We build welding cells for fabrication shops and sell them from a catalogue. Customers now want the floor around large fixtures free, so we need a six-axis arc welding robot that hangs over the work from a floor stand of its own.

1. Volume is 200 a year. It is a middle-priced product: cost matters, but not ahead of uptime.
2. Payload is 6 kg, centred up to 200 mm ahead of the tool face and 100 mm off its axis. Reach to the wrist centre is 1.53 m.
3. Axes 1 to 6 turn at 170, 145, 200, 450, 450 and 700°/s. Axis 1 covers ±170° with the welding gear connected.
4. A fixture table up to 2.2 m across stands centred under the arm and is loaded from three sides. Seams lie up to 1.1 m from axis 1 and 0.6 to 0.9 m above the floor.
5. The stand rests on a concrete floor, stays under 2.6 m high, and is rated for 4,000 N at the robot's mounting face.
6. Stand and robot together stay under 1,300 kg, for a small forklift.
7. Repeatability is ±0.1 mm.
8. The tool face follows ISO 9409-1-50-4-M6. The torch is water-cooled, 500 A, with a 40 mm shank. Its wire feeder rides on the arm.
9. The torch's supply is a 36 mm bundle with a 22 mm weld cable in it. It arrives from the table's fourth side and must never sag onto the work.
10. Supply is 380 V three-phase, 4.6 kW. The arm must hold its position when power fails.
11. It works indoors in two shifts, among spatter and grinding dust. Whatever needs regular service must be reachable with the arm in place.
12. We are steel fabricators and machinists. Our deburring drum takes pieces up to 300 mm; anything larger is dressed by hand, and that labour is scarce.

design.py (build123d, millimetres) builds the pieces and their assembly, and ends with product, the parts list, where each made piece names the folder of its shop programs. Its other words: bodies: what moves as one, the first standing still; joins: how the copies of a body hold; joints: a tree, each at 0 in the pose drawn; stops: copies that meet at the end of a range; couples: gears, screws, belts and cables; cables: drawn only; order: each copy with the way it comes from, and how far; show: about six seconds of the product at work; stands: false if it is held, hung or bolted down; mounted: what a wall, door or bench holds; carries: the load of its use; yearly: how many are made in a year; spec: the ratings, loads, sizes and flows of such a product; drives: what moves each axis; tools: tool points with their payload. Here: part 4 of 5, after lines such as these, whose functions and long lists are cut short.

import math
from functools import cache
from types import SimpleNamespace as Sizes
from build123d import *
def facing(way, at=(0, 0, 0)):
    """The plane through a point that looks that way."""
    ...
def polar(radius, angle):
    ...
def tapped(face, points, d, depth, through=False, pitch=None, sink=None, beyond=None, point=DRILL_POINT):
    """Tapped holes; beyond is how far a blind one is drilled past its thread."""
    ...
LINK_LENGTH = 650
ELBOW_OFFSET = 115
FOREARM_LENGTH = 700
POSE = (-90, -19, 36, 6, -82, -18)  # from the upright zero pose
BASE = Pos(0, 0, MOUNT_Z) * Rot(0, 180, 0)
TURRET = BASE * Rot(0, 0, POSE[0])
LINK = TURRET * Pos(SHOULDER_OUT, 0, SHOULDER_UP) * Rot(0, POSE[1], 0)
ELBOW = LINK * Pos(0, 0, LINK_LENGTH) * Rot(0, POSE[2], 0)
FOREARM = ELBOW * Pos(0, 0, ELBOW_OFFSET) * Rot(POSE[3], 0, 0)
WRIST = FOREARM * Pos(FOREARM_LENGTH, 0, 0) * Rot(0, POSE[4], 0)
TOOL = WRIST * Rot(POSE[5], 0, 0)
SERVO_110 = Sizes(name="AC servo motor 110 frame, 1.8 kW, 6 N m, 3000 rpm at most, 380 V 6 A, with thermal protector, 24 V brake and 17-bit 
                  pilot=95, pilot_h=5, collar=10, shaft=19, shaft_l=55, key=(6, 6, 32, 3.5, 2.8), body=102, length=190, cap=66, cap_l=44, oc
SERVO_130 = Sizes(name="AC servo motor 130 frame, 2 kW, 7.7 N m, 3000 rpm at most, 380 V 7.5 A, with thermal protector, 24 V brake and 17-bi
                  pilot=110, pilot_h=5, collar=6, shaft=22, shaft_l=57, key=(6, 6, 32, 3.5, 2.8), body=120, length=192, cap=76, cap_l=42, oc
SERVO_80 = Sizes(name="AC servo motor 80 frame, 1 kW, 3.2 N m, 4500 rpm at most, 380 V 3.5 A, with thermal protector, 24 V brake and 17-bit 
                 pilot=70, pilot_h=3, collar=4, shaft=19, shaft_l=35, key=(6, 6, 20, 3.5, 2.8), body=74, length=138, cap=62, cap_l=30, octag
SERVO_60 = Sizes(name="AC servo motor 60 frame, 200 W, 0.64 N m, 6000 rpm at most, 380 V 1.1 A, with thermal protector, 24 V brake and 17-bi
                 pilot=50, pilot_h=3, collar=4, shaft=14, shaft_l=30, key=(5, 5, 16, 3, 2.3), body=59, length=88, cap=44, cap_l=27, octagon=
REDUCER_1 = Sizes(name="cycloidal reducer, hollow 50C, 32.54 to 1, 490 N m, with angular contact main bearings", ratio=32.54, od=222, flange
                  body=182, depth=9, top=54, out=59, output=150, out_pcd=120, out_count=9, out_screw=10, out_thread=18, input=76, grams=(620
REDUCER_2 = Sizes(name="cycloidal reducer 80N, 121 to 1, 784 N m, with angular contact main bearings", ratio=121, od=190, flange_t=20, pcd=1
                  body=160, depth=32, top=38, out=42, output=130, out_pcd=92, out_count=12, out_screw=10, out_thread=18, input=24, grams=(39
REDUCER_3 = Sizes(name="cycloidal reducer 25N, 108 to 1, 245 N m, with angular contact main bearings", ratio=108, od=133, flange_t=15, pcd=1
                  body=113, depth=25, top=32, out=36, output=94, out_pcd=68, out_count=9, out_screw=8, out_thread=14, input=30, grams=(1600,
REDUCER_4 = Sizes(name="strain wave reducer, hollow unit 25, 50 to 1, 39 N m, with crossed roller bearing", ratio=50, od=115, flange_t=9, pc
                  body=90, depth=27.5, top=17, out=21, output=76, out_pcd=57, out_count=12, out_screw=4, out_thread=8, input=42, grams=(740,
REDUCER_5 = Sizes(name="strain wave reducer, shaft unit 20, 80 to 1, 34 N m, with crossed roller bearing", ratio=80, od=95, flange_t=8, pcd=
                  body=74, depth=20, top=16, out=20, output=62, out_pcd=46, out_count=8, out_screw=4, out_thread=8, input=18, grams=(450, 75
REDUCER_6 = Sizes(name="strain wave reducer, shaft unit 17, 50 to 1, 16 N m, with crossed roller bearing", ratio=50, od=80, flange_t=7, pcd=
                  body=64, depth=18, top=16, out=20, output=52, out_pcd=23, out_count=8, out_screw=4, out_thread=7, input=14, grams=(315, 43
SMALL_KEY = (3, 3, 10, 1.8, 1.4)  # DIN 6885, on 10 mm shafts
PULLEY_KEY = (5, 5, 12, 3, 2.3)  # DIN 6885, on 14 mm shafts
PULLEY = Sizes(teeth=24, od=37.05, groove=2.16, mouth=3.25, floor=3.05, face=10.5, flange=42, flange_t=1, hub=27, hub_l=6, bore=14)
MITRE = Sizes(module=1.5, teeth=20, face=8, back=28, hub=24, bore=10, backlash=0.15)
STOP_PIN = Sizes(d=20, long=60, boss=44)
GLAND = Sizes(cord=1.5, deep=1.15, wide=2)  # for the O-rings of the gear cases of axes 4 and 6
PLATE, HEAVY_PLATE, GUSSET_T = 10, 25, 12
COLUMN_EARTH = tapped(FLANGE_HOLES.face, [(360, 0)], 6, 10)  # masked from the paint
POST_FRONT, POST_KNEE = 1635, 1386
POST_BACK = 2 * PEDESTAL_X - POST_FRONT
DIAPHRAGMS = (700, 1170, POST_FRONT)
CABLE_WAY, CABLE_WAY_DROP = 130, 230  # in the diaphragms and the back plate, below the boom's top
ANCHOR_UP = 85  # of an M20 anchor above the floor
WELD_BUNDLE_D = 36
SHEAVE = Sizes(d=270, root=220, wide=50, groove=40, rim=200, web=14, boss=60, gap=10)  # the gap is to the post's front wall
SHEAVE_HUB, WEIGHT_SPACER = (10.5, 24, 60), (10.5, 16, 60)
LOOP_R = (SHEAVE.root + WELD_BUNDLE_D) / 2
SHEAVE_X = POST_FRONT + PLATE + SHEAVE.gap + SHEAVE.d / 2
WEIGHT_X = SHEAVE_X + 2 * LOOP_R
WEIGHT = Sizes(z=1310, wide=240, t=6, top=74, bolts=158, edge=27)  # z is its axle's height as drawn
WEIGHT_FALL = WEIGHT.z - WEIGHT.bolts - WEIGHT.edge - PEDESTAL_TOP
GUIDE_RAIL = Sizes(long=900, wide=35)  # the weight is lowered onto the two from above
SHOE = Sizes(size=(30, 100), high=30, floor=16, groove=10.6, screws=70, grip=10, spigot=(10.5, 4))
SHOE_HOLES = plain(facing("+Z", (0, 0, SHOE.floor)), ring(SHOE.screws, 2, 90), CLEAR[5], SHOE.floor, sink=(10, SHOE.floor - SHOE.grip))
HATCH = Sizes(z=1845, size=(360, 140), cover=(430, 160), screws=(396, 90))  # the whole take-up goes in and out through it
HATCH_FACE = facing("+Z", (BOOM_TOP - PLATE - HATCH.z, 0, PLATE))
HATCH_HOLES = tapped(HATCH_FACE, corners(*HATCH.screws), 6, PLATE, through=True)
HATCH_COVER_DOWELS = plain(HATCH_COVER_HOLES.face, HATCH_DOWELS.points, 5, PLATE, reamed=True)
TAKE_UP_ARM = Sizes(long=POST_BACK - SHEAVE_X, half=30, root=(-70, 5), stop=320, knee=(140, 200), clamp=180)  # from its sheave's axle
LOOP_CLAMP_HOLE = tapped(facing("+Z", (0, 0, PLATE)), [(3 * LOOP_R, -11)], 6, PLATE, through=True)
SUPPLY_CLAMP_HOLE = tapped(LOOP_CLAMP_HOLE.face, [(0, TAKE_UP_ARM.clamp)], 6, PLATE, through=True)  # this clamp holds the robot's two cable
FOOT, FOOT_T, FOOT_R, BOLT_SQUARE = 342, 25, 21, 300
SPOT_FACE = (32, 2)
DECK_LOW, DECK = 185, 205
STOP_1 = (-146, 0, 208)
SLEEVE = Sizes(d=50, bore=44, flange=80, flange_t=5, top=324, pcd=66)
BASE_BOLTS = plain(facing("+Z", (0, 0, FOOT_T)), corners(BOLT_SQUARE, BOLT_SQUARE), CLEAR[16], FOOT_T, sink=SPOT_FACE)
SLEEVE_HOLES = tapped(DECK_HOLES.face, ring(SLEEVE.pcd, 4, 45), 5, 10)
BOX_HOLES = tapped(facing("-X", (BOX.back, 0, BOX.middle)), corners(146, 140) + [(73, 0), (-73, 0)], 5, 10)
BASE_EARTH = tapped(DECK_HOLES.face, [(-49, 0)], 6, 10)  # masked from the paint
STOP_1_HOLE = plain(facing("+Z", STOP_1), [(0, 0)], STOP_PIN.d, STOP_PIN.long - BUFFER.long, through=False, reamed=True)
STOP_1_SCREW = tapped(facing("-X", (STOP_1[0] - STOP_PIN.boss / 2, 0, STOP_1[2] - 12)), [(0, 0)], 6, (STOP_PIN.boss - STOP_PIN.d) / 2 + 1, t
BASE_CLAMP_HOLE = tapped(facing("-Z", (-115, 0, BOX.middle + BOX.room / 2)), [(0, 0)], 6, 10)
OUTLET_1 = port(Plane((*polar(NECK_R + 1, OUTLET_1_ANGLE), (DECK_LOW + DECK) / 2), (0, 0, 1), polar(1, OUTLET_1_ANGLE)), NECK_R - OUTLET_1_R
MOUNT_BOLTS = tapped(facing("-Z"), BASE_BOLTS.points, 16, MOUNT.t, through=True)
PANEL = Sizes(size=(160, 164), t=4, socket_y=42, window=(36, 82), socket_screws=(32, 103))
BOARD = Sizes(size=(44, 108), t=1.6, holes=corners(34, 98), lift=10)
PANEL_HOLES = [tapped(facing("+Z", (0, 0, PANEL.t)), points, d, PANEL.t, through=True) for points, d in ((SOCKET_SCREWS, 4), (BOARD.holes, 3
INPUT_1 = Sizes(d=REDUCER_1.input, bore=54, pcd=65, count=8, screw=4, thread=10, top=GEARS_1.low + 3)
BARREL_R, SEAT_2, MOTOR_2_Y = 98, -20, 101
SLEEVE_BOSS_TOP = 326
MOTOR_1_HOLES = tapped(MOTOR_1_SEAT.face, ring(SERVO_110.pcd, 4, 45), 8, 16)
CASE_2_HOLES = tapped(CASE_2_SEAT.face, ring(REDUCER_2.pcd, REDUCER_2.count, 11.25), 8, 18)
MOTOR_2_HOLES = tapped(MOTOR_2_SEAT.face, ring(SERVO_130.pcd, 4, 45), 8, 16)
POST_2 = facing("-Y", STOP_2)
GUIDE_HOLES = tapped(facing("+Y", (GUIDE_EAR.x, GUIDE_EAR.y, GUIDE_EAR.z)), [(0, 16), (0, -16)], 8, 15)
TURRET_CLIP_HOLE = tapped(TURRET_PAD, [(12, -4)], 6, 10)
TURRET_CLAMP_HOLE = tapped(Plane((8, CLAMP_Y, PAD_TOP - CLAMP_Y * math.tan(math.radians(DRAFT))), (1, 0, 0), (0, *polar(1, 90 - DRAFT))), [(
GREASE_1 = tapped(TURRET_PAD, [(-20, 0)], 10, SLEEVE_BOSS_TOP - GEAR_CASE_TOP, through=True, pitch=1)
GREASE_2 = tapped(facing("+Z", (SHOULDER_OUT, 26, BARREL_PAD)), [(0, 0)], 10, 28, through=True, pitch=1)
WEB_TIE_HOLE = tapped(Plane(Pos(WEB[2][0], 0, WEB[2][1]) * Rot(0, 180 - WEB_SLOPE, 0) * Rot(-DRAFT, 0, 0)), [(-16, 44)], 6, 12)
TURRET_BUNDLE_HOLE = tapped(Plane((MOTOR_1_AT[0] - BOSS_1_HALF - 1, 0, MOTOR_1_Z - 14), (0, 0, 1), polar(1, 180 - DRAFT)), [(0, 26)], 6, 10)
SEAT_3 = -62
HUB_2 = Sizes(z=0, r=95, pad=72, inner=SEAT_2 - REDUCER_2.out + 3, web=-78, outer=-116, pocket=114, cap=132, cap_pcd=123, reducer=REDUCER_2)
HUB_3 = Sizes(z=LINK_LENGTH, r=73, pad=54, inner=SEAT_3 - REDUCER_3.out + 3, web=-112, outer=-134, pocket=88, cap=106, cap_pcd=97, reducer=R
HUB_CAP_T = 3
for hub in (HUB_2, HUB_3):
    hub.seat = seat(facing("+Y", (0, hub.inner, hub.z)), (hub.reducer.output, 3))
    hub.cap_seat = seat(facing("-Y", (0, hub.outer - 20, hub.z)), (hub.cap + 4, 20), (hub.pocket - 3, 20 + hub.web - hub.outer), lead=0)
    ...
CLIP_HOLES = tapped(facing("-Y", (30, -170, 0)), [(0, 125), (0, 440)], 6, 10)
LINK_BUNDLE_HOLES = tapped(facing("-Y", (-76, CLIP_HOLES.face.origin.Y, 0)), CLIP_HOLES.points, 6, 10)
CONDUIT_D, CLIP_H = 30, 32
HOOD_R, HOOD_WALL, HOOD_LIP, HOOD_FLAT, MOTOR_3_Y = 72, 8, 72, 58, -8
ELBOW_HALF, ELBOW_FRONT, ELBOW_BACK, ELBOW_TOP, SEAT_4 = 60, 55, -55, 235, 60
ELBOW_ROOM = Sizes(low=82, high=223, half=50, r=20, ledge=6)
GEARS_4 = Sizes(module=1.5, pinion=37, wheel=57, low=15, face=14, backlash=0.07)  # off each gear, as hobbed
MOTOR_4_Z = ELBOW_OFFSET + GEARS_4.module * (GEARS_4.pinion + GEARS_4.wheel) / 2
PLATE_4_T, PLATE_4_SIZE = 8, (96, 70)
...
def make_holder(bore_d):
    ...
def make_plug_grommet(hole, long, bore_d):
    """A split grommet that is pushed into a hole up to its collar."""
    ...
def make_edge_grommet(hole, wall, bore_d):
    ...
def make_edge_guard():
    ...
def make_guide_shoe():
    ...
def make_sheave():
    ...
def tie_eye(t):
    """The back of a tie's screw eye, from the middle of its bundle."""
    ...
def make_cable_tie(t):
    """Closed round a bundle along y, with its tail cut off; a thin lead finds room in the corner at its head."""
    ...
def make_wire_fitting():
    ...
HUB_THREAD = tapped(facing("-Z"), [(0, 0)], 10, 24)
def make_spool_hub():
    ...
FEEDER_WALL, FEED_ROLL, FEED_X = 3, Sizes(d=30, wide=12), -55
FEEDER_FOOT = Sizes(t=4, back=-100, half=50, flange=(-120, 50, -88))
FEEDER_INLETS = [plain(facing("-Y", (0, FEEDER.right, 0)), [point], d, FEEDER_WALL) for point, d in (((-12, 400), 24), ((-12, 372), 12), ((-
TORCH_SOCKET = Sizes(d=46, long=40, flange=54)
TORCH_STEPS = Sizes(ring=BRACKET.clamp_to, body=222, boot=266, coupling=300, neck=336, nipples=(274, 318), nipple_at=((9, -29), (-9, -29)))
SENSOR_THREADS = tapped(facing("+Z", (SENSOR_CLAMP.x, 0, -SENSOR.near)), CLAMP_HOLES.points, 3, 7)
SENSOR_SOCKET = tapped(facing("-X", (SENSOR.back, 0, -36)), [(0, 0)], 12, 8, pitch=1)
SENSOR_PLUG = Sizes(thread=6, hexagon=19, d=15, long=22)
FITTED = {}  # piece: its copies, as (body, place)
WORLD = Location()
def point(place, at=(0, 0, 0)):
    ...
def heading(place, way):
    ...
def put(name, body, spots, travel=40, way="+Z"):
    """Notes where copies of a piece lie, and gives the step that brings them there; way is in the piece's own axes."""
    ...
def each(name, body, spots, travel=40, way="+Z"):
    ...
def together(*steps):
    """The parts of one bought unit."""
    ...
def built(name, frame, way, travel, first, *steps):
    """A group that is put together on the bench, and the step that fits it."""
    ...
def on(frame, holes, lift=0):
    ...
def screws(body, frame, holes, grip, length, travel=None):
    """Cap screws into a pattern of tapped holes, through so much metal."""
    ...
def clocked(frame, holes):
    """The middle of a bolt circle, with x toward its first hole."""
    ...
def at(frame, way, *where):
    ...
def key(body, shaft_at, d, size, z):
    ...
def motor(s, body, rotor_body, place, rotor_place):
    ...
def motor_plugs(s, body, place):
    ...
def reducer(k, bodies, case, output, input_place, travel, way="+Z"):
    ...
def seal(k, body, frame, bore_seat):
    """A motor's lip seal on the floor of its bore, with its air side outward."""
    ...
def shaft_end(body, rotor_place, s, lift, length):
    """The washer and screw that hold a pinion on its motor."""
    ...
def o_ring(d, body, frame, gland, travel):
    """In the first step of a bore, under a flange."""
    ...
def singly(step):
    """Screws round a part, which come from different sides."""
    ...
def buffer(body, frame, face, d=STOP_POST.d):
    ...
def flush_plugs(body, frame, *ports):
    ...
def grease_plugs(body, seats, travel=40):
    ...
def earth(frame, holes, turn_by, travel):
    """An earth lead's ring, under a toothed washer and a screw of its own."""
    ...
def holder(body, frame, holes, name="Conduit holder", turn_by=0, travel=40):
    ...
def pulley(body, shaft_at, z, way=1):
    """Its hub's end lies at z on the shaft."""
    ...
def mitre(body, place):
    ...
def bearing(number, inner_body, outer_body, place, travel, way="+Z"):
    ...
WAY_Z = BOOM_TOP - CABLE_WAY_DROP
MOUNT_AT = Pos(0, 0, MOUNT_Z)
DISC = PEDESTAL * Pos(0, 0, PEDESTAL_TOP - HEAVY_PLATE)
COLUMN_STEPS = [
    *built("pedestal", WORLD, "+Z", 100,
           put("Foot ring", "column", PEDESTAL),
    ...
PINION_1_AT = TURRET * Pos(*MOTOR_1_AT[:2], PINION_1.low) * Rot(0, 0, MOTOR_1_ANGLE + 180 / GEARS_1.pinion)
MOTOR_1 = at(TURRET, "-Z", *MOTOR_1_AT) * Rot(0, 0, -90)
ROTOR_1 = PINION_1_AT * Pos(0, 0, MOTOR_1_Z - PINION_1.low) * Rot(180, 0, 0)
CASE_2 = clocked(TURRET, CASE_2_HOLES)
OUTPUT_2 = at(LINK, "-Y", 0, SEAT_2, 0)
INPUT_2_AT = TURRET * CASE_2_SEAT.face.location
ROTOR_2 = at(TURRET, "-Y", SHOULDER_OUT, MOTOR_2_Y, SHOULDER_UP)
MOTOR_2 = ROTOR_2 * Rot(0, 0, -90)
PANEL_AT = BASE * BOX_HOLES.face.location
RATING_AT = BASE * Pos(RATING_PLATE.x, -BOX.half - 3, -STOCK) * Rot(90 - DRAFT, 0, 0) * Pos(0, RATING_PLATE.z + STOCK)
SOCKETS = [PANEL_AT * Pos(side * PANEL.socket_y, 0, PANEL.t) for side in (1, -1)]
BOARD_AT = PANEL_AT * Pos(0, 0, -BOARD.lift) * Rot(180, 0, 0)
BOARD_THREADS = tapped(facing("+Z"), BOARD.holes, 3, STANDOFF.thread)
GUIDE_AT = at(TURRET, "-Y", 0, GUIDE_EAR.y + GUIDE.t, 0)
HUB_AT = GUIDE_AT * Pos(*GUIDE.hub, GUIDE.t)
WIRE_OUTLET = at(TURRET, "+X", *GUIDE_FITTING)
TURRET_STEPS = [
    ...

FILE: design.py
    put("Cable sleeve", "column", BASE * Pos(0, 0, DECK_LOW - SLEEVE.flange_t), 340, "-Z"),
    screws("column", BASE, SLEEVE_HOLES, SLEEVE.flange_t, 12, 210),
    put("Harness grommet", "column", BASE * Pos(0, 0, DECK_LOW - SLEEVE.flange_t), 210, "-Z"),
    put("Harness grommet", "column", at(BASE, "-Z", 0, 0, SLEEVE.top), 40, "-Z"),
    *holder("column", BASE, BASE_CLAMP_HOLE, "Harness clamp", 90, 60),
    *earth(BASE, BASE_EARTH, 180, 210),
    put("Stop pin", "column", on(BASE, STOP_1_HOLE, -STOP_1_HOLE.depth)),
    put("Set screw M6x10", "column", at(BASE, "-X", STOP_1[0] - STOP_PIN.d / 2 + 0.01 - 10, 0, STOP_1_SCREW.face.origin.Z), 15),
    buffer("column", BASE, STOP_1_HOLE.face, STOP_PIN.d),
    put("Rating plate", "column", RATING_AT),
    *built("connector plate", PANEL_AT, "+Z", 60,
           put("Connector plate", "column", PANEL_AT),
           put("Connector socket", "column", SOCKETS),
           screws("column", PANEL_AT, PANEL_HOLES[0], CONNECTOR.flange_t, 8, 45),
           put("Standoff", "column", [place * Rot(180, 0, 0) for place in on(PANEL_AT, PANEL_HOLES[1], -PANEL.t)], 25),
           put("Battery board", "column", BOARD_AT, 20),
           screws("column", BOARD_AT, BOARD_THREADS, BOARD.t, 6)),
    screws("column", BASE, BOX_HOLES, PANEL.t, 12, 45),
    put("Connector hood", "column", SOCKETS),
    *each("Connector lever", "column", [place * Rot(0, 0, turn_by) for place in SOCKETS for turn_by in (0, 180)], 45, "+Y"),
    *built("motor 1", TURRET, "+Z", 260,
           *motor(SERVO_110, "turret", "rotor 1", MOTOR_1, ROTOR_1),
           put("Axis 1 pinion", "rotor 1", PINION_1_AT, 60, "-Z"),
           *shaft_end("rotor 1", ROTOR_1, SERVO_110, 0.5, 16)),
    screws("turret", TURRET, MOTOR_1_HOLES, SERVO_110.flange_t, 25, 260),
    *motor_plugs(SERVO_110, "turret", MOTOR_1),
    reducer(2, ("turret", "link", "rotor 2"), CASE_2, OUTPUT_2, INPUT_2_AT, 220),
    screws("turret", TURRET, CASE_2_HOLES, REDUCER_2.flange_t, 35, 110),
    *built("motor 2", TURRET, "+Y", 100, *motor(SERVO_130, "turret", "rotor 2", MOTOR_2, ROTOR_2)),
    screws("turret", TURRET, MOTOR_2_HOLES, SERVO_130.flange_t, 25, 270),
    *motor_plugs(SERVO_130, "turret", MOTOR_2),
    screws("rotor 2", ROTOR_2, servo_end(SERVO_130), INPUT_GEAR_WEB, 20, 170),
    *grease_plugs("turret", on(TURRET, GREASE_1) + on(TURRET, GREASE_2), 30),
    *flush_plugs("column", BASE, OUTLET_1),
    *holder("turret", TURRET, TURRET_CLIP_HOLE),

    *holder("turret", TURRET, TURRET_CLAMP_HOLE, "Cable clamp"),
    *holder("turret", TURRET, TURRET_BUNDLE_HOLE, "Bundle clamp"),
    buffer("turret", TURRET, POST_2),
    *built("wire guide", TURRET, "+Z", 260,
           put("Wire guide bracket", "turret", GUIDE_AT),
           put("Spool hub", "turret", HUB_AT, 70),
           screws("turret", HUB_AT, HUB_THREAD, GUIDE.t, 25),
           put("Wire fitting", "turret", WIRE_OUTLET, 30),
           put("Nut M12", "turret", WIRE_OUTLET * Pos(0, 0, -GUIDE.t) * Rot(180, 0, 0), 20)),
    screws("turret", TURRET, GUIDE_HOLES, GUIDE.t, 16),
]

# ---------------------------------------------------------------- elbow
CASE_3 = clocked(ELBOW, CASE_3_HOLES)
OUTPUT_3 = at(LINK, "-Y", 0, SEAT_3, LINK_LENGTH)
INPUT_3_AT = ELBOW * CASE_3_SEAT.face.location
ROTOR_3 = at(ELBOW, "-Y", 0, MOTOR_3_Y, 0)
MOTOR_3 = ROTOR_3 * Rot(0, 0, 180)
CASE_4 = clocked(ELBOW, CASE_4_HOLES)
OUTPUT_4 = at(FOREARM, "+X", SEAT_4, 0, 0)
INPUT_4_AT = ELBOW * CASE_4_SEAT.face.location * Rot(0, 0, 90)
PLATE_4_AT = ELBOW * LEDGE.location
ROTOR_4 = at(ELBOW, "+X", ELBOW_ROOM.ledge - PLATE_4_T, 0, MOTOR_4_Z) * Rot(0, 0, 90)
MOTOR_4 = ROTOR_4 * Rot(0, 0, 90)
FITTING_AT = on(ELBOW, CONDUIT_HOLE)[0] * Rot(0, 0, FITTING.aim)

ELBOW_STEPS = [
    put("Elbow", "elbow", ELBOW),
    seal(3, "elbow", ELBOW, MOTOR_3_SEAT),
    put("Seal 27x37", "elbow", ELBOW * LINER_SEAL.face.offset(-LINER_SEAL.steps[0][1]).location, 80),
    put("Hood grommet", "elbow", ELBOW * Pos(*HOOD_WAY.at, HOOD_FLAT), 35, "-Z"),
    reducer(3, ("elbow", "link", "rotor 3"), CASE_3, OUTPUT_3, INPUT_3_AT, 70),
    screws("elbow", ELBOW, CASE_3_HOLES, REDUCER_3.flange_t, 25, 50),
    *built("motor 3", ELBOW, "+Y", 130, *motor(SERVO_80, "elbow", "rotor 3", MOTOR_3, ROTOR_3)),
    screws("elbow", ELBOW, MOTOR_3_HOLES, SERVO_80.flange_t, 20, 190),
    *motor_plugs(SERVO_80, "elbow", MOTOR_3),
    screws("rotor 3", ROTOR_3, servo_end(SERVO_80), INPUT_GEAR_WEB, 20, 80),
    *built("reducer 4", ELBOW, "+X", 70,
           reducer(4, ("elbow", "forearm", "input 4"), CASE_4, OUTPUT_4, INPUT_4_AT, 0),
           put("Axis 4 gear", "input 4", INPUT_4_AT * Pos(0, 0, GEARS_4.low - SEAT_4), 20, "-Z"),
           screws("input 4", INPUT_4_AT, INPUT_THREADS[4], GEAR_4_HOLES.depth, 10, 25)),
    screws("elbow", ELBOW, CASE_4_HOLES, REDUCER_4.flange_t, 16, 35),
    put("Dowel 5x16", "elbow", on(ELBOW, LEDGE_DOWELS, -8), 100),
    o_ring(62, "elbow", ELBOW, PINION_WAY, 100),
    *built("motor 4", ELBOW, "-X", 130,
           *motor(SERVO_60, "elbow", "rotor 4", MOTOR_4, ROTOR_4),
           *built("plate 4", PLATE_4_AT, "-Z", 45, put("Motor 4 plate", "elbow", PLATE_4_AT), o_ring(50, "elbow", PLATE_4_AT, PLATE_4_SEAT, 10)),
           screws("elbow", PLATE_4_AT, PLATE_4_HOLES[2], SERVO_60.flange_t, 14, 130),
           put("Axis 4 pinion", "rotor 4", ROTOR_4 * Pos(0, 0, SERVO_60.collar)),
           *shaft_end("rotor 4", ROTOR_4, SERVO_60, 0.5, 12)),
    screws("elbow", ELBOW, LEDGE_HOLES, PLATE_4_T, 16, 140),
    *motor_plugs(SERVO_60, "elbow", MOTOR_4),
    *grease_plugs("elbow", on(ELBOW, GREASE_4)),
    *flush_plugs("elbow", ELBOW, INLET_3, OUTLET_4),
    put("Conduit fitting", "elbow", FITTING_AT, 60),
    put("Feeder socket", "elbow", on(ELBOW, SOCKET_HOLES)[0]),
    put("Blanking plug", "elbow", on(ELBOW, SOCKET_HOLES)[1:]),
    buffer("elbow", ELBOW, POST_3),
    put("Forearm adapter", "forearm", FOREARM, 40, "+X"),
    screws("forearm", OUTPUT_4, output_threads(REDUCER_4), ADAPTER_HOLES.depth - ADAPTER_HOLES.sink[1], 12, 30),
    o_ring(27, "forearm", FOREARM, LINER_GLAND, 10),
    put("Cable liner", "forearm", FOREARM, 110, "+X"),
    screws("forearm", FOREARM, LINER_HOLES, LINER.flange_t, 8),
    put("Dowel 5x16", "forearm", on(FOREARM, ADAPTER_DOWEL, -ADAPTER_DOWEL.depth)),
    put("Forearm tube", "forearm", FOREARM, 30, "+X"),
    screws("forearm", FOREARM, TUBE_HOLES, TUBE.flange_t, 20),
    put("Back gasket", "elbow", ELBOW * BACK_HOLES.face.location, 80),
    put("Back cover", "elbow", ELBOW * BACK_HOLES.face.offset(GASKET_SQUEEZED).location, 80),
    screws("elbow", ELBOW, BACK_HOLES, GASKET_SQUEEZED + BACK_COVER.flange_t - BACK_COVER_HOLES.sink[1], 12, 80),
]

# ---------------------------------------------------------------- fork and wrist
HALF_PITCH = Rot(0, 0, 180 / PULLEY.teeth)  # a pulley's grooves against its belt's teeth
CASE_5 = at(FOREARM, "-Y", FOREARM_LENGTH, CASE_5_Y, 0) * Rot(0, 0, 15)
OUTPUT_5 = at(WRIST, "-Y", 0, CASE_5_Y, 0) * Rot(0, 0, 22.5)
INPUT_5_AT = at(FOREARM, "-Y", FOREARM_LENGTH, CASE_5_Y, 0) * HALF_PITCH
CASE_6 = clocked(WRIST, CASE_6_HOLES)
OUTPUT_6 = at(TOOL, "+X", SEAT_6, 0, 0)
CARTRIDGE_AT = at(WRIST, "-Y")
MITRE_SHAFT_AT = at(FOREARM, "-Y", FOREARM_LENGTH, 0, 0) * HALF_PITCH
MITRE_TURN = POSE[4] + 180 / PULLEY.teeth  # of the mitre shaft in the wrist
MITRE_6 = at(WRIST, "+X") * Rot(0, 0, 180 / MITRE.teeth - MITRE_TURN)
INPUT_6_AT = MITRE_6 * Pos(0, 0, SEAT_6)
WRIST_MOTORS = {5: FOREARM * PLATE_HOLES["+Y"].face.location, 6: FOREARM * PLATE_HOLES["-Y"].face.location}


def wrist_plug(spot):
    """It comes with its cable through the fork's throat, before the split grommet."""
    s = SERVO_60
    stations = [(spot * Pos(x, 0, s.plug_h + lift * s.plug)).position for x, lift in ((0, 0), (0, 0.3), (45, 0.3))] + [(FOREARM * Pos(TUBE.front + x, 0, 0)).position for x in (55, -40)]
    return {"put": put("Servo 60 plug", "forearm", spot)["put"], "path": [[round(v, 3) for v in b - a] for a, b in zip(stations, stations[1:])]}


def wrist_motor(k, way):
    place = WRIST_MOTORS[k]
    return [*built(f"motor {k}", place, "+Z", 140,
                   *motor(SERVO_60, "forearm", f"rotor {k}", place * Rot(0, 0, 90), place * HALF_PITCH),
                   put("Wrist motor plate", "forearm", place),
                   screws("forearm", place, MOTOR_PLATE_HOLES, SERVO_60.flange_t, 12, 130),
                   *pulley(f"rotor {k}", place * HALF_PITCH, PULLEY_Y - FORK_FLOOR)),
            put("Washer M4", "forearm", on(FOREARM, PLATE_HOLES[way], MOTOR_PLATE.t), 45),
            screws("forearm", FOREARM, PLATE_HOLES[way], MOTOR_PLATE.t + WASHER[4][2], 12, 45),
            *[wrist_plug(place * Rot(0, 0, 90) * socket) for socket in servo_sockets(SERVO_60)],
            # The belt is endless: it is laid round both pulleys, which slide onto their keys together, and the slots then tension it
            {"put": put(f"Belt {k}", "forearm", place * Pos(0, 0, BELT_Y - FORK_FLOOR))["put"], "in_place": "wound"}]


def belt_cover(way):
    rim = FOREARM * COVER_HOLES[way].face.location
    return [put("Cover gasket", "forearm", rim), put("Belt cover", "forearm", rim * Pos(0, 0, GASKET_SQUEEZED)), screws("forearm", FOREARM, COVER_HOLES[way], GASKET_SQUEEZED + COVER.seat, 16, 45)]


FORK_STEPS = [
    put("Fork", "forearm", FOREARM),
    put("Dowel 5x16", "forearm", on(FOREARM, FORK_DOWEL, -FORK_DOWEL.depth)),
    put("Wrist housing", "wrist", WRIST, 130, "+X"),
    reducer(5, ("forearm", "wrist", "input 5"), CASE_5, OUTPUT_5, INPUT_5_AT, 60, "-Z"),
    screws("forearm", FOREARM, CASE_5_HOLES, REDUCER_5.flange_t, 14, 60),
    screws("wrist", OUTPUT_5, output_threads(REDUCER_5), OUTPUT_5_HOLES.depth, 14, 130),
    *built("reducer 6", WRIST, "+X", 70,
           reducer(6, ("wrist", "flange", "input 6"), CASE_6, OUTPUT_6, INPUT_6_AT, 0),
           key("input 6", MITRE_6, MITRE.bore, SMALL_KEY, MITRE_KEY_Z),
           *mitre("input 6", MITRE_6)),
    screws("wrist", WRIST, CASE_6_HOLES, REDUCER_6.flange_t, 12, 30),
    *built("cartridge", WRIST, "-Y", 90,
           put("Bearing cartridge", "wrist", CARTRIDGE_AT),
           *built("shaft", CARTRIDGE_AT, "-Z", 80,
                  put("Mitre shaft", "mitre shaft", MITRE_SHAFT_AT),
                  bearing(6902, "mitre shaft", "wrist", CARTRIDGE_AT * Pos(0, 0, CARTRIDGE.bearing_y), 70)),
           bearing(6902, "mitre shaft", "wrist", CARTRIDGE_AT * Pos(0, 0, CARTRIDGE.end - SHAFT_BEARING[2]), 40),
           put("Circlip 15", "mitre shaft", MITRE_SHAFT_AT * Pos(0, 0, CARTRIDGE.end)),
           put("Seal 17x30", "wrist", CARTRIDGE_AT * CARTRIDGE_BORES[1].face.offset(-CARTRIDGE_BORES[1].steps[0][1]).location, 30),
           put("O-ring 52", "wrist", CARTRIDGE_AT * Pos(0, 0, SPIGOT_GLAND.z + GLAND.wide / 2), 35, "-Z"),
           key("mitre shaft", MITRE_SHAFT_AT, MITRE.bore, SMALL_KEY, MITRE_KEY_Z),
           *mitre("mitre shaft", MITRE_SHAFT_AT)),
    screws("wrist", WRIST, CARTRIDGE_HOLES, CARTRIDGE.flange_t, 12, 70),
    bearing(6910, "wrist", "forearm", CARTRIDGE_AT * Pos(0, 0, CARTRIDGE.journal_y), 50),
    put("Circlip 50", "wrist", CARTRIDGE_AT * Pos(0, 0, JOURNAL_END)),
    *flush_plugs("wrist", WRIST, *WRIST_PORTS),
    key("mitre shaft", MITRE_SHAFT_AT, PULLEY.bore, PULLEY_KEY, PULLEY_KEY_Z),
    *pulley("mitre shaft", MITRE_SHAFT_AT, PULLEY_Y),
    key("input 5", INPUT_5_AT, PULLEY.bore, PULLEY_KEY, CASE_5_Y - PULLEY_KEY_Z),
    *pulley("input 5", INPUT_5_AT, CASE_5_Y - PULLEY_Y, -1),
    *wrist_motor(5, "+Y"),
    *wrist_motor(6, "-Y"),
    put("Fork grommet", "forearm", at(FOREARM, "+X", TUBE.front + FORK_SEAT.steps[0][1], 0, 0), 30, "-Z"),
    *belt_cover("+Y"),
    *belt_cover("-Y"),
    put("Tool flange", "flange", TOOL, 20, "+X"),
    screws("flange", OUTPUT_6, output_threads(REDUCER_6), FLANGE_SCREWS.depth, 12, 30),
]


# ---------------------------------------------------------------- link
def link_hub(hub, output, length, cap):
    return [screws("link", output, output_threads(hub.reducer), hub.holes.depth, length, 90),
            *grease_plugs("link", on(LINK, hub.drain), 60),  # its hole lets a key reach the screw of the motor's input gear
            put(cap, "link", LINK * hub.cap_holes.face.location),
            screws("link", LINK, hub.cap_holes, HUB_CAP_T, 10)]


ARM_STEPS = [
    *TURRET_STEPS,
    put("Link", "link", LINK, 60, "-Y"),
    *link_hub(HUB_2, OUTPUT_2, 30, "Shoulder cap"),
    *holder("link", LINK, CLIP_HOLES),
    *holder("link", LINK, LINK_BUNDLE_HOLES, "Bundle clamp"),
    *built("elbow", LINK, "+Y", 60, *ELBOW_STEPS),
    *link_hub(HUB_3, OUTPUT_3, 25, "Elbow cap"),
    *built("fork", FOREARM, "+X", 30, *FORK_STEPS),
    *singly(screws("forearm", FOREARM, FORK_HOLES, TUBE.flange_t, 20)),
]

# ---------------------------------------------------------------- welding gear
FEEDER_BOLTS = [ELBOW * Pos(x, y, ELBOW_TOP) for x, y in FEEDER_PLATE.bolts]
FEEDER_BOLT_WAY = [[round(far * v, 3) for v in heading(ELBOW, way)] for way, far in (("-Z", 27), ("-Y", 80))]  # from the side, between the plate and the conduit's fitting
POST_AT = ELBOW * Pos(BAR_POST.x, BAR_POST.y, FEEDER_Z)
BAR_PIVOT = POST_AT * Pos(0, PROFILE.side, BAR_POST.bolt)
BAR_SEATS = [at(BAR_PIVOT, "+Y", 0, PROFILE.side / 2, 0), at(BAR_PIVOT, "-Y", 0, -1.5 * PROFILE.side, 0)]  # broad washers bridge the slots
BAR_BOLT = tapped(facing("+Z"), [(0, 0)], 5, 0)
ROLLS = [at(ELBOW, "+Y", FEED_X, FEEDER.wire[0] - FEED_ROLL.wide / 2, FEEDER.wire[1] + side * (FEED_ROLL.d + 0.4) / 2) for side in (1, -1)]
SLEEVE_LIFT = INSULATOR.t + BRACKET.foot_t
CLAMP_AT = NECK * Pos(SENSOR_CLAMP.x, 0, 0)

GEAR_STEPS = [
    *built("feeder plate", ELBOW, "+Z", 40,
           put("Feeder plate", "elbow", ELBOW * Pos(0, 0, ELBOW_TOP)),
           put("Bar post", "elbow", POST_AT),
           screws("elbow", POST_AT, POST_THREAD, FEEDER_PLATE.t, 20)),
    screws("elbow", ELBOW, TOP_HOLES, FEEDER_PLATE.t, 16),
    together(*[put(f"Feeder {part}", "elbow", ELBOW, 220) for part in ("foot", "plinth", "case", "motor")], put("Feed roll", "elbow", ROLLS), put("Torch socket", "elbow", ELBOW)),
    {"put": put("Bolt M10x25", "elbow", [place * Rot(180, 0, 0) for place in FEEDER_BOLTS])["put"], "path": FEEDER_BOLT_WAY},
    put("Washer M10", "elbow", [place * Pos(0, 0, FEEDER_PLATE.t + FEEDER_FOOT.t) for place in FEEDER_BOLTS], 25),
    put("Lock nut M10", "elbow", [place * Pos(0, 0, FEEDER_PLATE.t + FEEDER_FOOT.t + WASHER[10][2]) for place in FEEDER_BOLTS], 25),
    put("Slotted bar", "elbow", BAR_PIVOT * Rot(0, 90 - BAR.tilt, 0) * Pos(0, 0, -BAR.bolt), 60, "+Y"),
    *each("Broad washer", "elbow", BAR_SEATS, 15),
    screws("elbow", BAR_SEATS[0], BAR_BOLT, BROAD_WASHER[2], 60),
    put("Lock nut M5", "elbow", BAR_SEATS[1] * Pos(0, 0, BROAD_WASHER[2]), 20),
    put("Dowel 6x12", "flange", on(TOOL, TOOL_PIN, -TOOL_PIN.depth), 15),  # flange and bracket each clock the insulator by a dowel that ends inside it
    put("Insulator", "flange", TOOL, 15, "+X"),
    *built("torch bracket", TOOL, "+X", 15, put("Torch bracket", "flange", TOOL), put("Dowel 6x12", "flange", on(TOOL, BRACKET_PIN, -BRACKET_PIN.depth), 15)),
    put("Bolt sleeve", "flange", on(TOOL, TOOL_HOLES, SLEEVE_LIFT), 100),
    put("Washer M6", "flange", on(TOOL, TOOL_HOLES, SLEEVE_LIFT + SLEEVE_WASHER.collar_t), 100),
    screws("flange", TOOL, TOOL_HOLES, SLEEVE_LIFT + SLEEVE_WASHER.collar_t + WASHER[6][2], 30, 120),  # 6 N m: 85 MPa on the sleeves' collars
    together(*[put(f"Torch {part}", "flange", TOOL, 60, "+X") for part in ("body", "ring", "boot", "coupling", "neck")], put("Gas nozzle", "flange", NECK), put("Contact tip", "flange", NECK)),
    put("Dog screw", "flange", on(TOOL, DOG_HOLE, 1), 20),
    screws("flange", TOOL, tapped(PINCH_CLEAR.face, PINCH, 6, 0), -PINCH_CLEAR.sink[1], 35, 50),
    *built("seam sensor", NECK, "+X", 140,
           put("Seam sensor", "flange", NECK),
           put("Sensor clamp", "flange", CLAMP_AT),
           screws("flange", NECK, SENSOR_THREADS, SENSOR_CLAMP.foot_t, 10, 50)),
    screws("flange", CLAMP_AT, tapped(CLAMP_PINCH.face, CLAMP_PINCH.points, 4, 0), 0, 16),
    put("Sensor plug", "flange", on(NECK, SENSOR_SOCKET), 10),
]

# ---------------------------------------------------------------- take-up
SHEAVE_Z = WAY_Z - LOOP_R
WEIGHT_RISE = SHEAVE_Z + TAKE_UP_ARM.root[0] - WEIGHT.top - WEIGHT.z
BACK_WALL_AT = FITTED["Post wall"][1][1]
HATCH_AT = BACK_WALL_AT * HATCH_FACE.location
TAKE_UP_ARM_AT = at(WORLD, "-Y", SHEAVE_X, CLIP_H + PLATE, SHEAVE_Z)
WEIGHT_AT = at(WORLD, "-Y", WEIGHT_X, CLIP_H, WEIGHT.z)
WEIGHT_BOLTS = [WEIGHT_AT, WEIGHT_AT * Pos(0, -WEIGHT.bolts, 0)]
AXLE_AT = TAKE_UP_ARM_AT * Pos(0, 0, PLATE)
AXLE_BOLT = tapped(facing("-Z"), [(0, 0)], 10, 0)
HUB_END = WASHER[10][2] + SHEAVE_HUB[2]
OFF_THE_RAILS = GUIDE_RAIL.long - WEIGHT_FALL
HATCH_LIFT = HATCH.z - WEIGHT.z + (WEIGHT.bolts + WEIGHT.edge - SHEAVE.d / 2) / 2  # the weight passes the hatch so far above its place
HATCH_DROP = SHEAVE_Z + (TAKE_UP_ARM.knee[1] - SHEAVE.d / 2) / 2 - HATCH.z  # the arm passes the hatch so far below its place


def lifted(spots, z):
    return [place * Pos(0, 0, z) for place in spots]


def sheave(hub_body, body, place):
    spot = lifted([place], WASHER[10][2])
    return together(put("Sheave hub", hub_body, spot, 90), put("Sheave", body, spot))


def guide_shoe(way, z):
    place = at(WEIGHT_AT, way, 0, -WEIGHT.bolts / 2, z)
    return [put("Guide shoe", "take-up", place), screws("take-up", place, tapped(Plane.XY, SHOE_HOLES.points, 5, 0), SHOE.grip, 16)]


WEIGHT_GROUP, _ = built("take-up weight", WORLD, "+Z", 0,
                        put("Take-up weight", "take-up", WEIGHT_AT * Pos(0, 0, -WEIGHT.t)),
                        *[screws("take-up", place, AXLE_BOLT, WEIGHT.t, 90) for place in WEIGHT_BOLTS],
                        put("Washer M10", "take-up", WEIGHT_BOLTS, 90),
                        sheave("take-up", "lower sheave", WEIGHT_AT),
                        put("Weight spacer", "take-up", lifted(WEIGHT_BOLTS[1:], WASHER[10][2]), 90),
                        put("Washer M10", "take-up", lifted(WEIGHT_BOLTS, HUB_END)),
                        put("Take-up weight", "take-up", WEIGHT_AT * Pos(0, 0, 2 * CLIP_H)),
                        put("Lock nut M10", "take-up", lifted(WEIGHT_BOLTS, 2 * CLIP_H + WEIGHT.t)),
                        *guide_shoe("-Z", -WEIGHT.t),
                        *guide_shoe("+Z", 2 * CLIP_H + WEIGHT.t))
COVER_GROUP, _ = built("take-up cover", WORLD, "+X", 0,
                       put("Take-up cover", "column", HATCH_AT),
                       put("Take-up arm", "column", TAKE_UP_ARM_AT, 40, "-X"),
                       put("Dowel 5x16", "column", on(HATCH_AT, HATCH_COVER_DOWELS, -16), 20),
                       screws("column", AXLE_AT, AXLE_BOLT, PLATE, 90),
                       put("Washer M10", "column", AXLE_AT, 90),
                       sheave("column", "upper sheave", AXLE_AT),
                       put("Washer M10", "column", lifted([AXLE_AT], HUB_END)),
                       put("Lock nut M10", "column", lifted([AXLE_AT], 2 * CLIP_H)),
                       *holder("column", TAKE_UP_ARM_AT, LOOP_CLAMP_HOLE, "Bundle clamp"),
                       *holder("column", TAKE_UP_ARM_AT, SUPPLY_CLAMP_HOLE, "Bundle clamp", 90))

TAKE_UP_STEPS = [
    WEIGHT_GROUP,
    {"put": ["@take-up weight"], "path": [[0, 0, OFF_THE_RAILS], [30, 0, 0], [0, 0, HATCH_LIFT - OFF_THE_RAILS], [400, 0, 0]]},
    COVER_GROUP,
    {"put": ["@take-up cover"], "path": [[10, 0, 0], [0, 0, -HATCH_DROP], [620, 0, 0]]},
    screws("column", BACK_WALL_AT, HATCH_HOLES, PLATE, 20),
]

# ================================================================ cables
FRAMES = {"column": WORLD, "base": BASE, "turret": TURRET, "link": LINK, "elbow": ELBOW, "forearm": FOREARM, "flange": TOOL}


def via(frame, *points):
    """Points of a cable's way, in the axes of the link that holds them."""
    return [("column" if frame == "base" else frame, Vector(point(FRAMES[frame], p))) for p in points]


def end_at(body, place, *points):
    return [(body, Vector(point(place, p))) for p in points]


def tangents(path):
    points = [p for _, p in path]
    chords = [(b - a).normalized() for a, b in zip(points, points[1:])]
    return [(a + b).normalized() for a, b in zip(chords[:1] + chords, chords + chords[-1:])]


def beside(path, radius, angle):
    """The same way, shifted to one side: the place of one cable in a bundle."""
    side, shifted = Vector(0.1, 1, 0.2), []
    for (body, p), way in zip(path, tangents(path)):
        side = (side - way * side.dot(way)).normalized()
        across, up = polar(radius, angle)
        shifted.append((body, p + side * across + way.cross(side) * up))
    return shifted


def cable(d, path, finish="black rubber"):
    return {"d": d, "finish": finish, "through": [[body, [round(v, 1) for v in p], [round(v, 3) for v in way]] for (body, p), way in zip(path, tangents(path))]}


def into_plug(s, body, place, k):
    x, y, z = plug_mouth(s)
    return end_at(body, place * servo_sockets(s)[k], (x + s.plug, y, z), (x, y, z))


def through_holder(body, place, way=1):
    return end_at(body, place, *[(0, way * side * HOLDER.wide / 2, CLIP_H) for side in (-1, 1)])


# From its clamp in the base the harness lies in a loop, and runs free through the sleeve: 0.6 m take the twist of axis 1
THROUGH_SLEEVE = (via("base", (-144, 0, 134)) + through_holder("column", on(BASE, BASE_CLAMP_HOLE)[0] * Rot(0, 0, -90))
                  + via("base", (-62, -12, 118), (-25, -55, 70), (35, -52, 42), (62, 0, 48), (35, 25, 85), (3, 6, 130), (0, 0, 165), (0, 0, DECK_LOW), (0, 0, 250))
                  + via("turret", (0, 0, SLEEVE.top - 20), (0, 0, SLEEVE.top)))
# The conduit's loop at the elbow reaches forward beside the forearm: it is the slack for the whole range of axis 3
CONDUIT = (via("turret", (12, -56, SLEEVE_BOSS_TOP + CLIP_H), (12, -90, SLEEVE_BOSS_TOP + CLIP_H), (45, -185, 385)) + via("link", (-35, -255, -55), (15, -262, 5), (30, -215, 66))
           + [p for place in on(LINK, CLIP_HOLES) for p in through_holder("link", place)] + via("link", (49, -204, 513))
           + via("elbow", (138, -204, -19), (184, -192, 25), (237, -166, 55), (268, -138, 105), (264, -115, 165), (223, -95, 212), (161, -83, 226), (99, -83, 206))
           + end_at("elbow", FITTING_AT, (FITTING.long, 0, FITTING.bend), (FITTING.sleeve + 5, 0, FITTING.bend)))
INTO_ELBOW = CONDUIT + end_at("elbow", FITTING_AT, (FITTING.bend, 0, FITTING.bend), (7, 0, 17), (0, 0, 0), (0, 0, -16))
THROUGH_CLAMP = end_at("turret", on(TURRET, TURRET_CLAMP_HOLE)[0], *[(0, y, CLIP_H) for y in (-28, -HOLDER.wide / 2, HOLDER.wide / 2, 24)])
THROUGH_AXIS_4 = via("elbow", (-18, 0, ELBOW_OFFSET + 2)) + via("forearm", (5, 0, 0), (95, 0, 0), (220, 0, 0), (TUBE.front, 0, 0), (TUBE.front + 24, 0, 0))


def motor_cable(axis, k):
    """From its contacts in the base's connector to its plug; k is 0 for power, 1 for the encoder."""
    n, side = 2 * (axis - 1) + k, 1 - 2 * k
    path = end_at("column", SOCKETS[k], (0, 9 * axis - 31, -PANEL.t - 8), (0, 8 * axis - 28, -35))
    path += beside(THROUGH_SLEEVE, 12, 40 * n) if axis > 2 else beside(THROUGH_SLEEVE + THROUGH_CLAMP, (4.6, 6)[k], 90 * n)
    if axis == 1:
        return path + via("turret", *[((-12, 124, 364), (-55, 134, 372), (-90, 130, 398)), ((0, 112, 382), (-12, 118, 430), (-30, 110, 480))][k]) + into_plug(SERVO_110, "turret", MOTOR_1, k)
    if axis == 2:
        return path + via("turret", (25 - 10 * k, 135, 360), *[((48, 235, 356), (70, 272, 357), (100, 276, 358)), ((55, 215, 372), (100, 250, 380))][k]) + into_plug(SERVO_130, "turret", MOTOR_2, k)
    path += beside(INTO_ELBOW, 8.5, 45 * n)
    if axis == 3:
        x, y = HOOD_WAY.at
        path += via("elbow", *[(x - 3 * side, y, z) for z in (ELBOW_ROOM.low + 10, ELBOW_ROOM.low - 2, HOOD_FLAT + 2, HOOD_FLAT - 4)], *[((-31, 32, 43), (-47, 64, 30)), ((-20, 32, 43), (-36, 100, 45))][k])
        return path + into_plug(SERVO_80, "elbow", MOTOR_3, k)
    if axis == 4:
        return path + via("elbow", (-42, -18 - 6 * side, 136), (-72, 14 * side, 132), (-95, 28 * side, 140)) + into_plug(SERVO_60, "elbow", MOTOR_4, k)
    path += beside(THROUGH_AXIS_4, (3.1, 4.6)[k], 90 * n)
    if axis == 5:
        path += via("forearm", (420, -18, 28 * side), (465, -30, 39 * side), (505, -33, 38 * side))
    else:
        path += via("forearm", (420, 22, -20 * side))
    return path + into_plug(SERVO_60, "forearm", WRIST_MOTORS[axis] * Rot(0, 0, 90), k)


def bight(body, x, z, start, end):
    """The welding bundle's way round a centre in the boom's middle plane, from one angle to another."""
    step = 30 if end > start else -30
    return [(body, Vector(x + along, 0, z + up)) for along, up in (polar(LOOP_R, angle) for angle in range(start, end + step, step))]


def supply_cable(k):
    """From the cabinet through the boom to its connector; k is 0 for power, 1 for signals."""
    side = 1 - 2 * k
    in_clamp = [(SHEAVE_X + x, side * SUPPLY_CABLES[1 - k] / 2, SHEAVE_Z + TAKE_UP_ARM.clamp) for x in (120, HOLDER.wide / 2, -HOLDER.wide / 2)]
    return (beside(UP_THE_COLUMN + via("column", (POST_BACK + 40, 0, WAY_Z), (POST_BACK - 40, 0, WAY_Z)), 28, 180 * k)
            + via("column", *in_clamp, (POST_FRONT, side * 22, WAY_Z + 35), *[(x, side * PANEL.socket_y, WAY_Z) for x in DIAPHRAGMS[1::-1]])
            + end_at("column", SOCKETS[k], (0, 0, 190), (0, 0, CONNECTOR.high + CONNECTOR.hood + CONNECTOR.gland[1])))


SUPPLY_CABLES = (20, 15)
UP_THE_COLUMN = via("column", (2620, 0, 40), (2560, 0, 400), (2500, 0, 1100), (2470, 0, 1900), (POST_BACK + 170, 0, WAY_Z - 65))
# From its clamp in the post the welding bundle goes under the weight's sheave, over the arm's, and straight through the boom, in a braided polyamide sleeve as far as the mouth;
# from its tie on it is fast to the arm, with a loop at shoulder and elbow
FIXED_LEG, RUNNING_LEG = WEIGHT_X + LOOP_R, WEIGHT_X - LOOP_R
WELD_WAY = (UP_THE_COLUMN + bight("column", FIXED_LEG + LOOP_R, SHEAVE_Z, 60, 180) + via("column", (FIXED_LEG, 0, SHEAVE_Z - 60))
            + end_at("take-up", WORLD, (FIXED_LEG, 0, WEIGHT.z + 60)) + bight("take-up", WEIGHT_X, WEIGHT.z, 0, -180) + end_at("take-up", WORLD, (RUNNING_LEG, 0, WEIGHT.z + 60))
            + via("column", (RUNNING_LEG, 0, SHEAVE_Z - 60)) + bight("column", SHEAVE_X, SHEAVE_Z, 0, 90) + via("column", *[(x, 0, WAY_Z) for x in DIAPHRAGMS[::-1]]))
EYE_TIE_AT = on(TURRET, WEB_TIE_HOLE)[0] * Rot(0, -90, 0) * Pos(-tie_eye(EYE_TIE))
ROUND_TURRET = (via("column", (480, 0, 2134), (372, -5, 2110), (295, -20, 2030)) + via("turret", (44, -200, 232), (116, -174, 312), (178, -116, 354), (220, -30, 356))
                + end_at("turret", EYE_TIE_AT, (0, 0, 0)) + via("turret", (205, 110, 351), (168, 158, 340), (100, 203, 305), (10, 212, 294), (-110, 175, 312), (-178, 90, 328))
                + through_holder("turret", on(TURRET, TURRET_BUNDLE_HOLE)[0], -1)
                + via("turret", (-195, -40, 332), (-235, -150, 325), (-245, -265, 335), (-165, -315, 360), (-65, -275, 405), (38, -222, 482))
                + [p for place in on(LINK, LINK_BUNDLE_HOLES) for p in through_holder("link", place)] + via("elbow", (-110, -215, 208), (-50, -220, 294), (-10, -215, 381), (14, -160, 426)))
WELD_BUNDLE = [(22, 7, 0), (11, 12.5, 247), (9, 13.5, 202), (9, 13.5, 163), (6, 15, 132)]  # weld cable, gas, water in and out, sensor lead: diameter, and place in the bundle
WELD_WAYS = [beside(WELD_WAY, *place) + beside(ROUND_TURRET, *place) for _, *place in WELD_BUNDLE]
# The torch's cable is fast only at the feeder and at the torch, and hangs free between them; its ties touch no link
TORCH_CABLE = (via("elbow", (FEEDER.front + TORCH_SOCKET.long, *FEEDER.wire), (75, 12, 364), (150, -10, 352), (270, -2, 315), (322, 17, 268), (350, 34, 226))
               + via("forearm", (478, 124, 54), (545, 156, -30), (605, 145, -92), (685, 122, -114), (770, 94, -96), (818, 44, -38)) + via("flange", (70, 0, -96), (TORCH.back, 0, TORCH.z)))
TORCH_TIES = (1, 4, 8, 11)  # the points of its way at which the sensor's lead is tied to it
SENSOR_LEAD = [beside(TORCH_CABLE, WELD_BUNDLE_D / 2 + (3 if k in TORCH_TIES else 12), 70)[k] for k in range(len(TORCH_CABLE))]
WIRE_Y, WIRE_Z = FEEDER.wire
EARTH_AT = [on(DISC, COLUMN_EARTH)[0], on(BASE, BASE_EARTH)[0] * Rot(0, 0, 180)]
EARTH_LEAD = [(x, 0, TERMINAL.barrel / 2 + up) for x, up in ((TERMINAL.end, 0), (TERMINAL.end + 12, 4))]
BATTERY_PLUGS = [(x, y) for y in (-42, 42) for x in (-8, 0, 8)]  # on the board


def into_feeder(k):
    return end_at("elbow", on(ELBOW, FEEDER_INLETS[k])[0], (0, 0, 25), (0, 0, 0))


def tie(path, lead, k):
    """A cable tie round a point of a way, with its head toward a lead beside it."""
    (body, middle), way = path[k], tangents(path)[k]
    inward = middle - lead[k][1]
    return put("Cable tie", body, Plane(middle, inward, inward.cross(way)).location * Rot(0, 45, 0))


CABLES = [
    *[cable(MOTOR_CABLES[axis][k], motor_cable(axis, k)) for axis in MOTOR_CABLES for k in (0, 1)],
    cable(CONDUIT_D, CONDUIT, "black plastic"),
    *[cable(2, end_at("column", BOARD_AT, (x, y, 7), (x, y, 20)) + end_at("column", SOCKETS[1], (22, x / 2 - y * 0.7, -46), (10, x / 2 - y * 0.5, -30), (10, x / 2 - y * 0.5, -PANEL.t - 8)), "red plastic") for x, y in BATTERY_PLUGS],
    *[cable(d, supply_cable(k)) for k, d in enumerate(SUPPLY_CABLES)],
    *[cable(WELD_BUNDLE[k][0], WELD_WAYS[k] + into_feeder(k), f"{colour} rubber") for k, colour in enumerate(("black", "#2a7f9e", "#2a7f9e", "black"))],
    cable(WELD_BUNDLE[4][0], WELD_WAYS[4] + via("elbow", (32, -100, 405), (30, -45, 345), (30, 5, 327), (48, 32, 342)) + SENSOR_LEAD[1:-1]
          + via("flange", (190, 0, -150)) + end_at("flange", on(NECK, SENSOR_SOCKET)[0], (0, 4, 70), (0, 0, SENSOR_PLUG.long))),
    cable(WELD_BUNDLE_D, TORCH_CABLE),
    *[cable(7, via("flange", (120, y, -95), (160, y, -127), (200, y, -128), (245, y, TORCH.z + z - 2), (TORCH_STEPS.nipples[0], y, TORCH.z + z))) for y, z in TORCH_STEPS.nipple_at],
    cable(8, end_at("turret", WIRE_OUTLET, (0, 0, -WIRE_FITTING.back), (0, 0, -38)) + via("turret", (-48, 12, 648), (-177, -66, 652), (-395, -166, 722), (-587, -224, 939), (-612, -194, 1232))
          + via("elbow", (-383, -42, 319), (FEEDER.back - 55, WIRE_Y, WIRE_Z - 2), (FEEDER.back, WIRE_Y, WIRE_Z))),  # the wire's conduit: its bow is the slack for the ranges of axes 2 and 3 together
    cable(5, end_at("column", SOCKETS[1], (-10, 0, -PANEL.t - 8), (-10, 0, -35)) + beside(THROUGH_SLEEVE, 12, 120) + INTO_ELBOW + end_at("elbow", on(ELBOW, SOCKET_HOLES)[0], (0, 0, -50), (0, 0, -9))),
    cable(4, end_at("column", EARTH_AT[0], *EARTH_LEAD) + via("column", (2420, 30, 968), (2490, 60, 880), (2550, 62, 400), (2610, 62, 40)), "#9fbf1f plastic"),
    cable(4, end_at("column", EARTH_AT[1], *EARTH_LEAD, (42, 22, 26), (66, 38, 42)) + end_at("column", SOCKETS[0], (10, 24, -40), (10, 24, -PANEL.t - 8)), "#9fbf1f plastic"),
    cable(4, end_at("elbow", on(ELBOW, SOCKET_HOLES)[0], (0, 0, FEEDER_SOCKET.boot), (0, -8, FEEDER_SOCKET.boot + 14)) + via("elbow", (-40, 135, 200), (-60, 92, 258), (-70, FEEDER.left - 6, 275))),
    cable(WELD_BUNDLE_D, WELD_WAY + ROUND_TURRET[:2], "black plastic"),  # the welding bundle's braided sleeve
]

TIES = [put("Eye tie", "turret", EYE_TIE_AT), *[tie(TORCH_CABLE, SENSOR_LEAD, k) for k in TORCH_TIES]]

# Screws are class 12.9; they and the set screws go in with medium thread locker, and the faces of reducers and cable sleeve with liquid gasket
# The gear cases of axes 1 to 4 and of the mitre gears are sealed, and are filled with fluid grease NLGI 00 at one plug while the other is out
ORDER = [
    *COLUMN_STEPS,
    *built("arm", WORLD, "-Z", 200, *ARM_STEPS),
    *each("Washer M16", "column", on(BASE, BASE_BOLTS, -SPOT_FACE[1]), 80),
    *singly(screws("column", MOUNT_AT, MOUNT_BOLTS, FOOT_T - SPOT_FACE[1] + WASHER[16][2], 50, 80)),
    *GEAR_STEPS,
    *TAKE_UP_STEPS,
    *[{"put": step["put"], "in_place": "tied"} for step in TIES],
    screws("turret", TURRET, WEB_TIE_HOLE, EYE_TIE.eye_t, 12),
]

SHOW = [((-75, -1, -17, -7, 15, 21), 0.9), ((-75, 2, -29, -7, 25, 21), 0.4), ((-69, 3, -30, 4, 22, -9), 0.4), ((-62, 6, -32, 12, 15, -37), 0.4), ((-59, 13, -38, 16, 6, -59), 0.4), ((-60, 10, -26, 15, -3, -55), 0.4),
        ((97, 13, -26, -24, -1, 75), 1.5), ((97, 16, -41, -25, 12, 79), 0.5), ((97, 13, -26, -24, -1, 75), 0.4), ((0, 0, 0, 0, 0, 0), 1)]


def fitted(name, part):
    return [place * part for _, place in FITTED[name]]


if __name__ == "__main__":
    assembly = Compound(children=[
        *fitted("Foot ring", make_foot_ring()),  # Foot ring
        *fitted("Pedestal tube", make_pedestal_tube()),  # Pedestal tube
        *fitted("Foot gusset", make_foot_gusset()),  # Foot gusset
        *fitted("Pedestal flange", make_pedestal_flange()),  # Pedestal flange
        *fitted("Anchor", make_pin(20, ANCHOR_UP)),  # Anchor
        *fitted("Clamp packer", make_clamp_packer()),  # Clamp packer
        *fitted("Floor clamp", make_floor_clamp()),  # Floor clamp
        *fitted("Post disc", make_post_disc()),  # Post disc
        *fitted("Skirt", make_skirt()),  # Skirt
        *fitted("Post side", make_post_side()),  # Post side
        *fitted("Boom side", make_boom_side()),  # Boom side
        *fitted("Post wall", make_post_wall()),  # Post wall
        *fitted("Box front", make_box_front()),  # Box front
        *fitted("Box top", make_box_top()),  # Box top
        *fitted("Boom top", make_boom_top()),  # Boom top
        *fitted("Boom underside", make_boom_underside()),  # Boom underside
        *fitted("Front diaphragm", make_front_diaphragm()),  # Front diaphragm
        *fitted("Middle diaphragm", make_middle_diaphragm()),  # Middle diaphragm
        *fitted("Tip plate", make_tip_plate()),  # Tip plate
        *fitted("Mounting plate", make_mounting_plate()),  # Mounting plate
        *fitted("Post gusset", make_post_gusset()),  # Post gusset
        *fitted("Tip gusset", make_tip_gusset()),  # Tip gusset
        *fitted("Rear tip gusset", make_rear_tip_gusset()),  # Rear tip gusset
        *fitted("Earth terminal", make_earth_terminal()),  # Earth terminal
        *fitted("Toothed washer", make_ring(*TOOTHED_WASHER)),  # Toothed washer
        *fitted("Edge grommet", make_edge_grommet(CABLE_WAY, PLATE, CABLE_WAY - 12)),  # Edge grommet
        *fitted("Edge guard", make_edge_guard()),  # Edge guard
        *fitted("Guide hoop", make_guide_hoop()),  # Guide hoop
        *fitted("Take-up cover", make_take_up_cover()),  # Take-up cover
        *fitted("Take-up arm", make_take_up_arm()),  # Take-up arm
        *fitted("Take-up weight", make_take_up_weight()),  # Take-up weight
        *fitted("Guide rail", make_guide_rail()),  # Guide rail
        *fitted("Guide shoe", make_guide_shoe()),  # Guide shoe
        *fitted("Sheave", make_sheave()),  # Sheave
        *fitted("Sheave hub", make_ring(*SHEAVE_HUB)),  # Sheave hub
        *fitted("Weight spacer", make_ring(*WEIGHT_SPACER)),  # Weight spacer
        *fitted("Turret", make_turret()),  # Turret
        *fitted("Seal 50x72", make_shaft_seal(*SEALS["sleeve"])),  # Seal 50x72
        *fitted("Seal 60x80", make_shaft_seal(*SEALS[1])),  # Seal 60x80
        *fitted("Seal 40x62", make_shaft_seal(*SEALS[2])),  # Seal 40x62
        *fitted("Reducer 1 case", make_reducer_case(REDUCER_1)),  # Reducer 1 case
        *fitted("Reducer 1 output", make_reducer_output(REDUCER_1)),  # Reducer 1 output
        *fitted("Reducer 1 input", make_hollow_input(REDUCER_1, INPUT_1.bore, INPUT_THREADS[1])),  # Reducer 1 input
        *fitted("Reducer 1 O-ring", make_reducer_o_ring(REDUCER_1)),  # Reducer 1 O-ring
        *fitted("Centre gear", make_centre_gear()),  # Centre gear
        *fitted("Base", make_base()),  # Base
        *fitted("Cable sleeve", make_cable_sleeve()),  # Cable sleeve
        *fitted("Harness grommet", make_plug_grommet(SLEEVE.bore, 16, HARNESS_D + 6)),  # Harness grommet
        *fitted("Harness clamp", make_holder(HARNESS_D)),  # Harness clamp
        *fitted("Stop pin", make_pin(STOP_PIN.d, STOP_PIN.long)),  # Stop pin
        *fitted("Set screw M6x10", make_set_screw(6, 10)),  # Set screw M6x10
        *fitted("Stop buffer 20", make_buffer(STOP_PIN.d)),  # Stop buffer 20
        *fitted("Rating plate", make_rating_plate()),  # Rating plate
        *fitted("Connector plate", make_connector_plate()),  # Connector plate
        *fitted("Connector socket", make_connector_socket()),  # Connector socket
        *fitted("Standoff", make_standoff()),  # Standoff
        *fitted("Battery board", make_battery_board()),  # Battery board
        *fitted("Connector hood", make_connector_hood()),  # Connector hood
        *fitted("Connector lever", make_connector_lever()),  # Connector lever
        *fitted("Servo 110 housing", make_servo_housing(SERVO_110)),  # Servo 110 housing
        *fitted("Servo 110 stator", make_servo_stator(SERVO_110)),  # Servo 110 stator
        *fitted("Servo 110 brake", make_servo_brake(SERVO_110)),  # Servo 110 brake
        *fitted("Servo 110 encoder", make_servo_encoder(SERVO_110)),  # Servo 110 encoder
        *fitted("Servo 110 rotor", make_servo_rotor(SERVO_110)),  # Servo 110 rotor
        *fitted("Servo 110 plug", make_servo_plug(SERVO_110)),  # Servo 110 plug
        *fitted("Axis 1 pinion", make_axis_1_pinion()),  # Axis 1 pinion
        *fitted("End washer 28", make_ring(*END_WASHER[6])),  # End washer 28
        *fitted("Reducer 2 case", make_reducer_case(REDUCER_2)),  # Reducer 2 case
        *fitted("Reducer 2 output", make_reducer_output(REDUCER_2)),  # Reducer 2 output
        *fitted("Reducer 2 input", make_input_gear(REDUCER_2, SERVO_130, SEALS[2][0], SEAT_2 - MOTOR_2_Y)),  # Reducer 2 input
        *fitted("Reducer 2 O-ring", make_reducer_o_ring(REDUCER_2)),  # Reducer 2 O-ring
        *fitted("Servo 130 housing", make_servo_housing(SERVO_130)),  # Servo 130 housing
        *fitted("Servo 130 stator", make_servo_stator(SERVO_130)),  # Servo 130 stator
        *fitted("Servo 130 brake", make_servo_brake(SERVO_130)),  # Servo 130 brake
        *fitted("Servo 130 encoder", make_servo_encoder(SERVO_130)),  # Servo 130 encoder
        *fitted("Servo 130 rotor", make_servo_rotor(SERVO_130)),  # Servo 130 rotor
        *fitted("Servo 130 plug", make_servo_plug(SERVO_130)),  # Servo 130 plug
        *fitted("Sealing ring", make_ring(*SEALING_RING)),  # Sealing ring
        *fitted("Grease plug", make_screw_plug(10, 14, 8)),  # Grease plug
        *fitted("Flush plug", make_set_screw(10, 8)),  # Flush plug
        *fitted("Conduit holder", make_holder(CONDUIT_D + 0.5)),  # Conduit holder
        *fitted("Cable clamp", make_holder(BUNDLE_D)),  # Cable clamp
        *fitted("Bundle clamp", make_holder(WELD_BUNDLE_D)),  # Bundle clamp
        *fitted("Eye tie", make_cable_tie(EYE_TIE)),  # Eye tie
        *fitted("Cable tie", make_cable_tie(TIE)),  # Cable tie
        *fitted("Wire guide bracket", make_wire_guide_bracket()),  # Wire guide bracket
        *fitted("Spool hub", make_spool_hub()),  # Spool hub
        *fitted("Wire fitting", make_wire_fitting()),  # Wire fitting
        *fitted("Elbow", make_elbow()),  # Elbow
        *fitted("Seal 30x47", make_shaft_seal(*SEALS[3])),  # Seal 30x47
        *fitted("Seal 27x37", make_shaft_seal(*SEALS["liner"])),  # Seal 27x37
        *fitted("Hood grommet", make_edge_grommet(HOOD_WAY.d, ELBOW_ROOM.low - HOOD_FLAT, sum(MOTOR_CABLES[3]))),  # Hood grommet
        *fitted("O-ring 62", make_o_ring(62)),  # O-ring 62
        *fitted("O-ring 50", make_o_ring(SERVO_60.pilot)),  # O-ring 50
        *fitted("O-ring 27", make_o_ring(LINER.d)),  # O-ring 27
        *fitted("Reducer 3 case", make_reducer_case(REDUCER_3)),  # Reducer 3 case
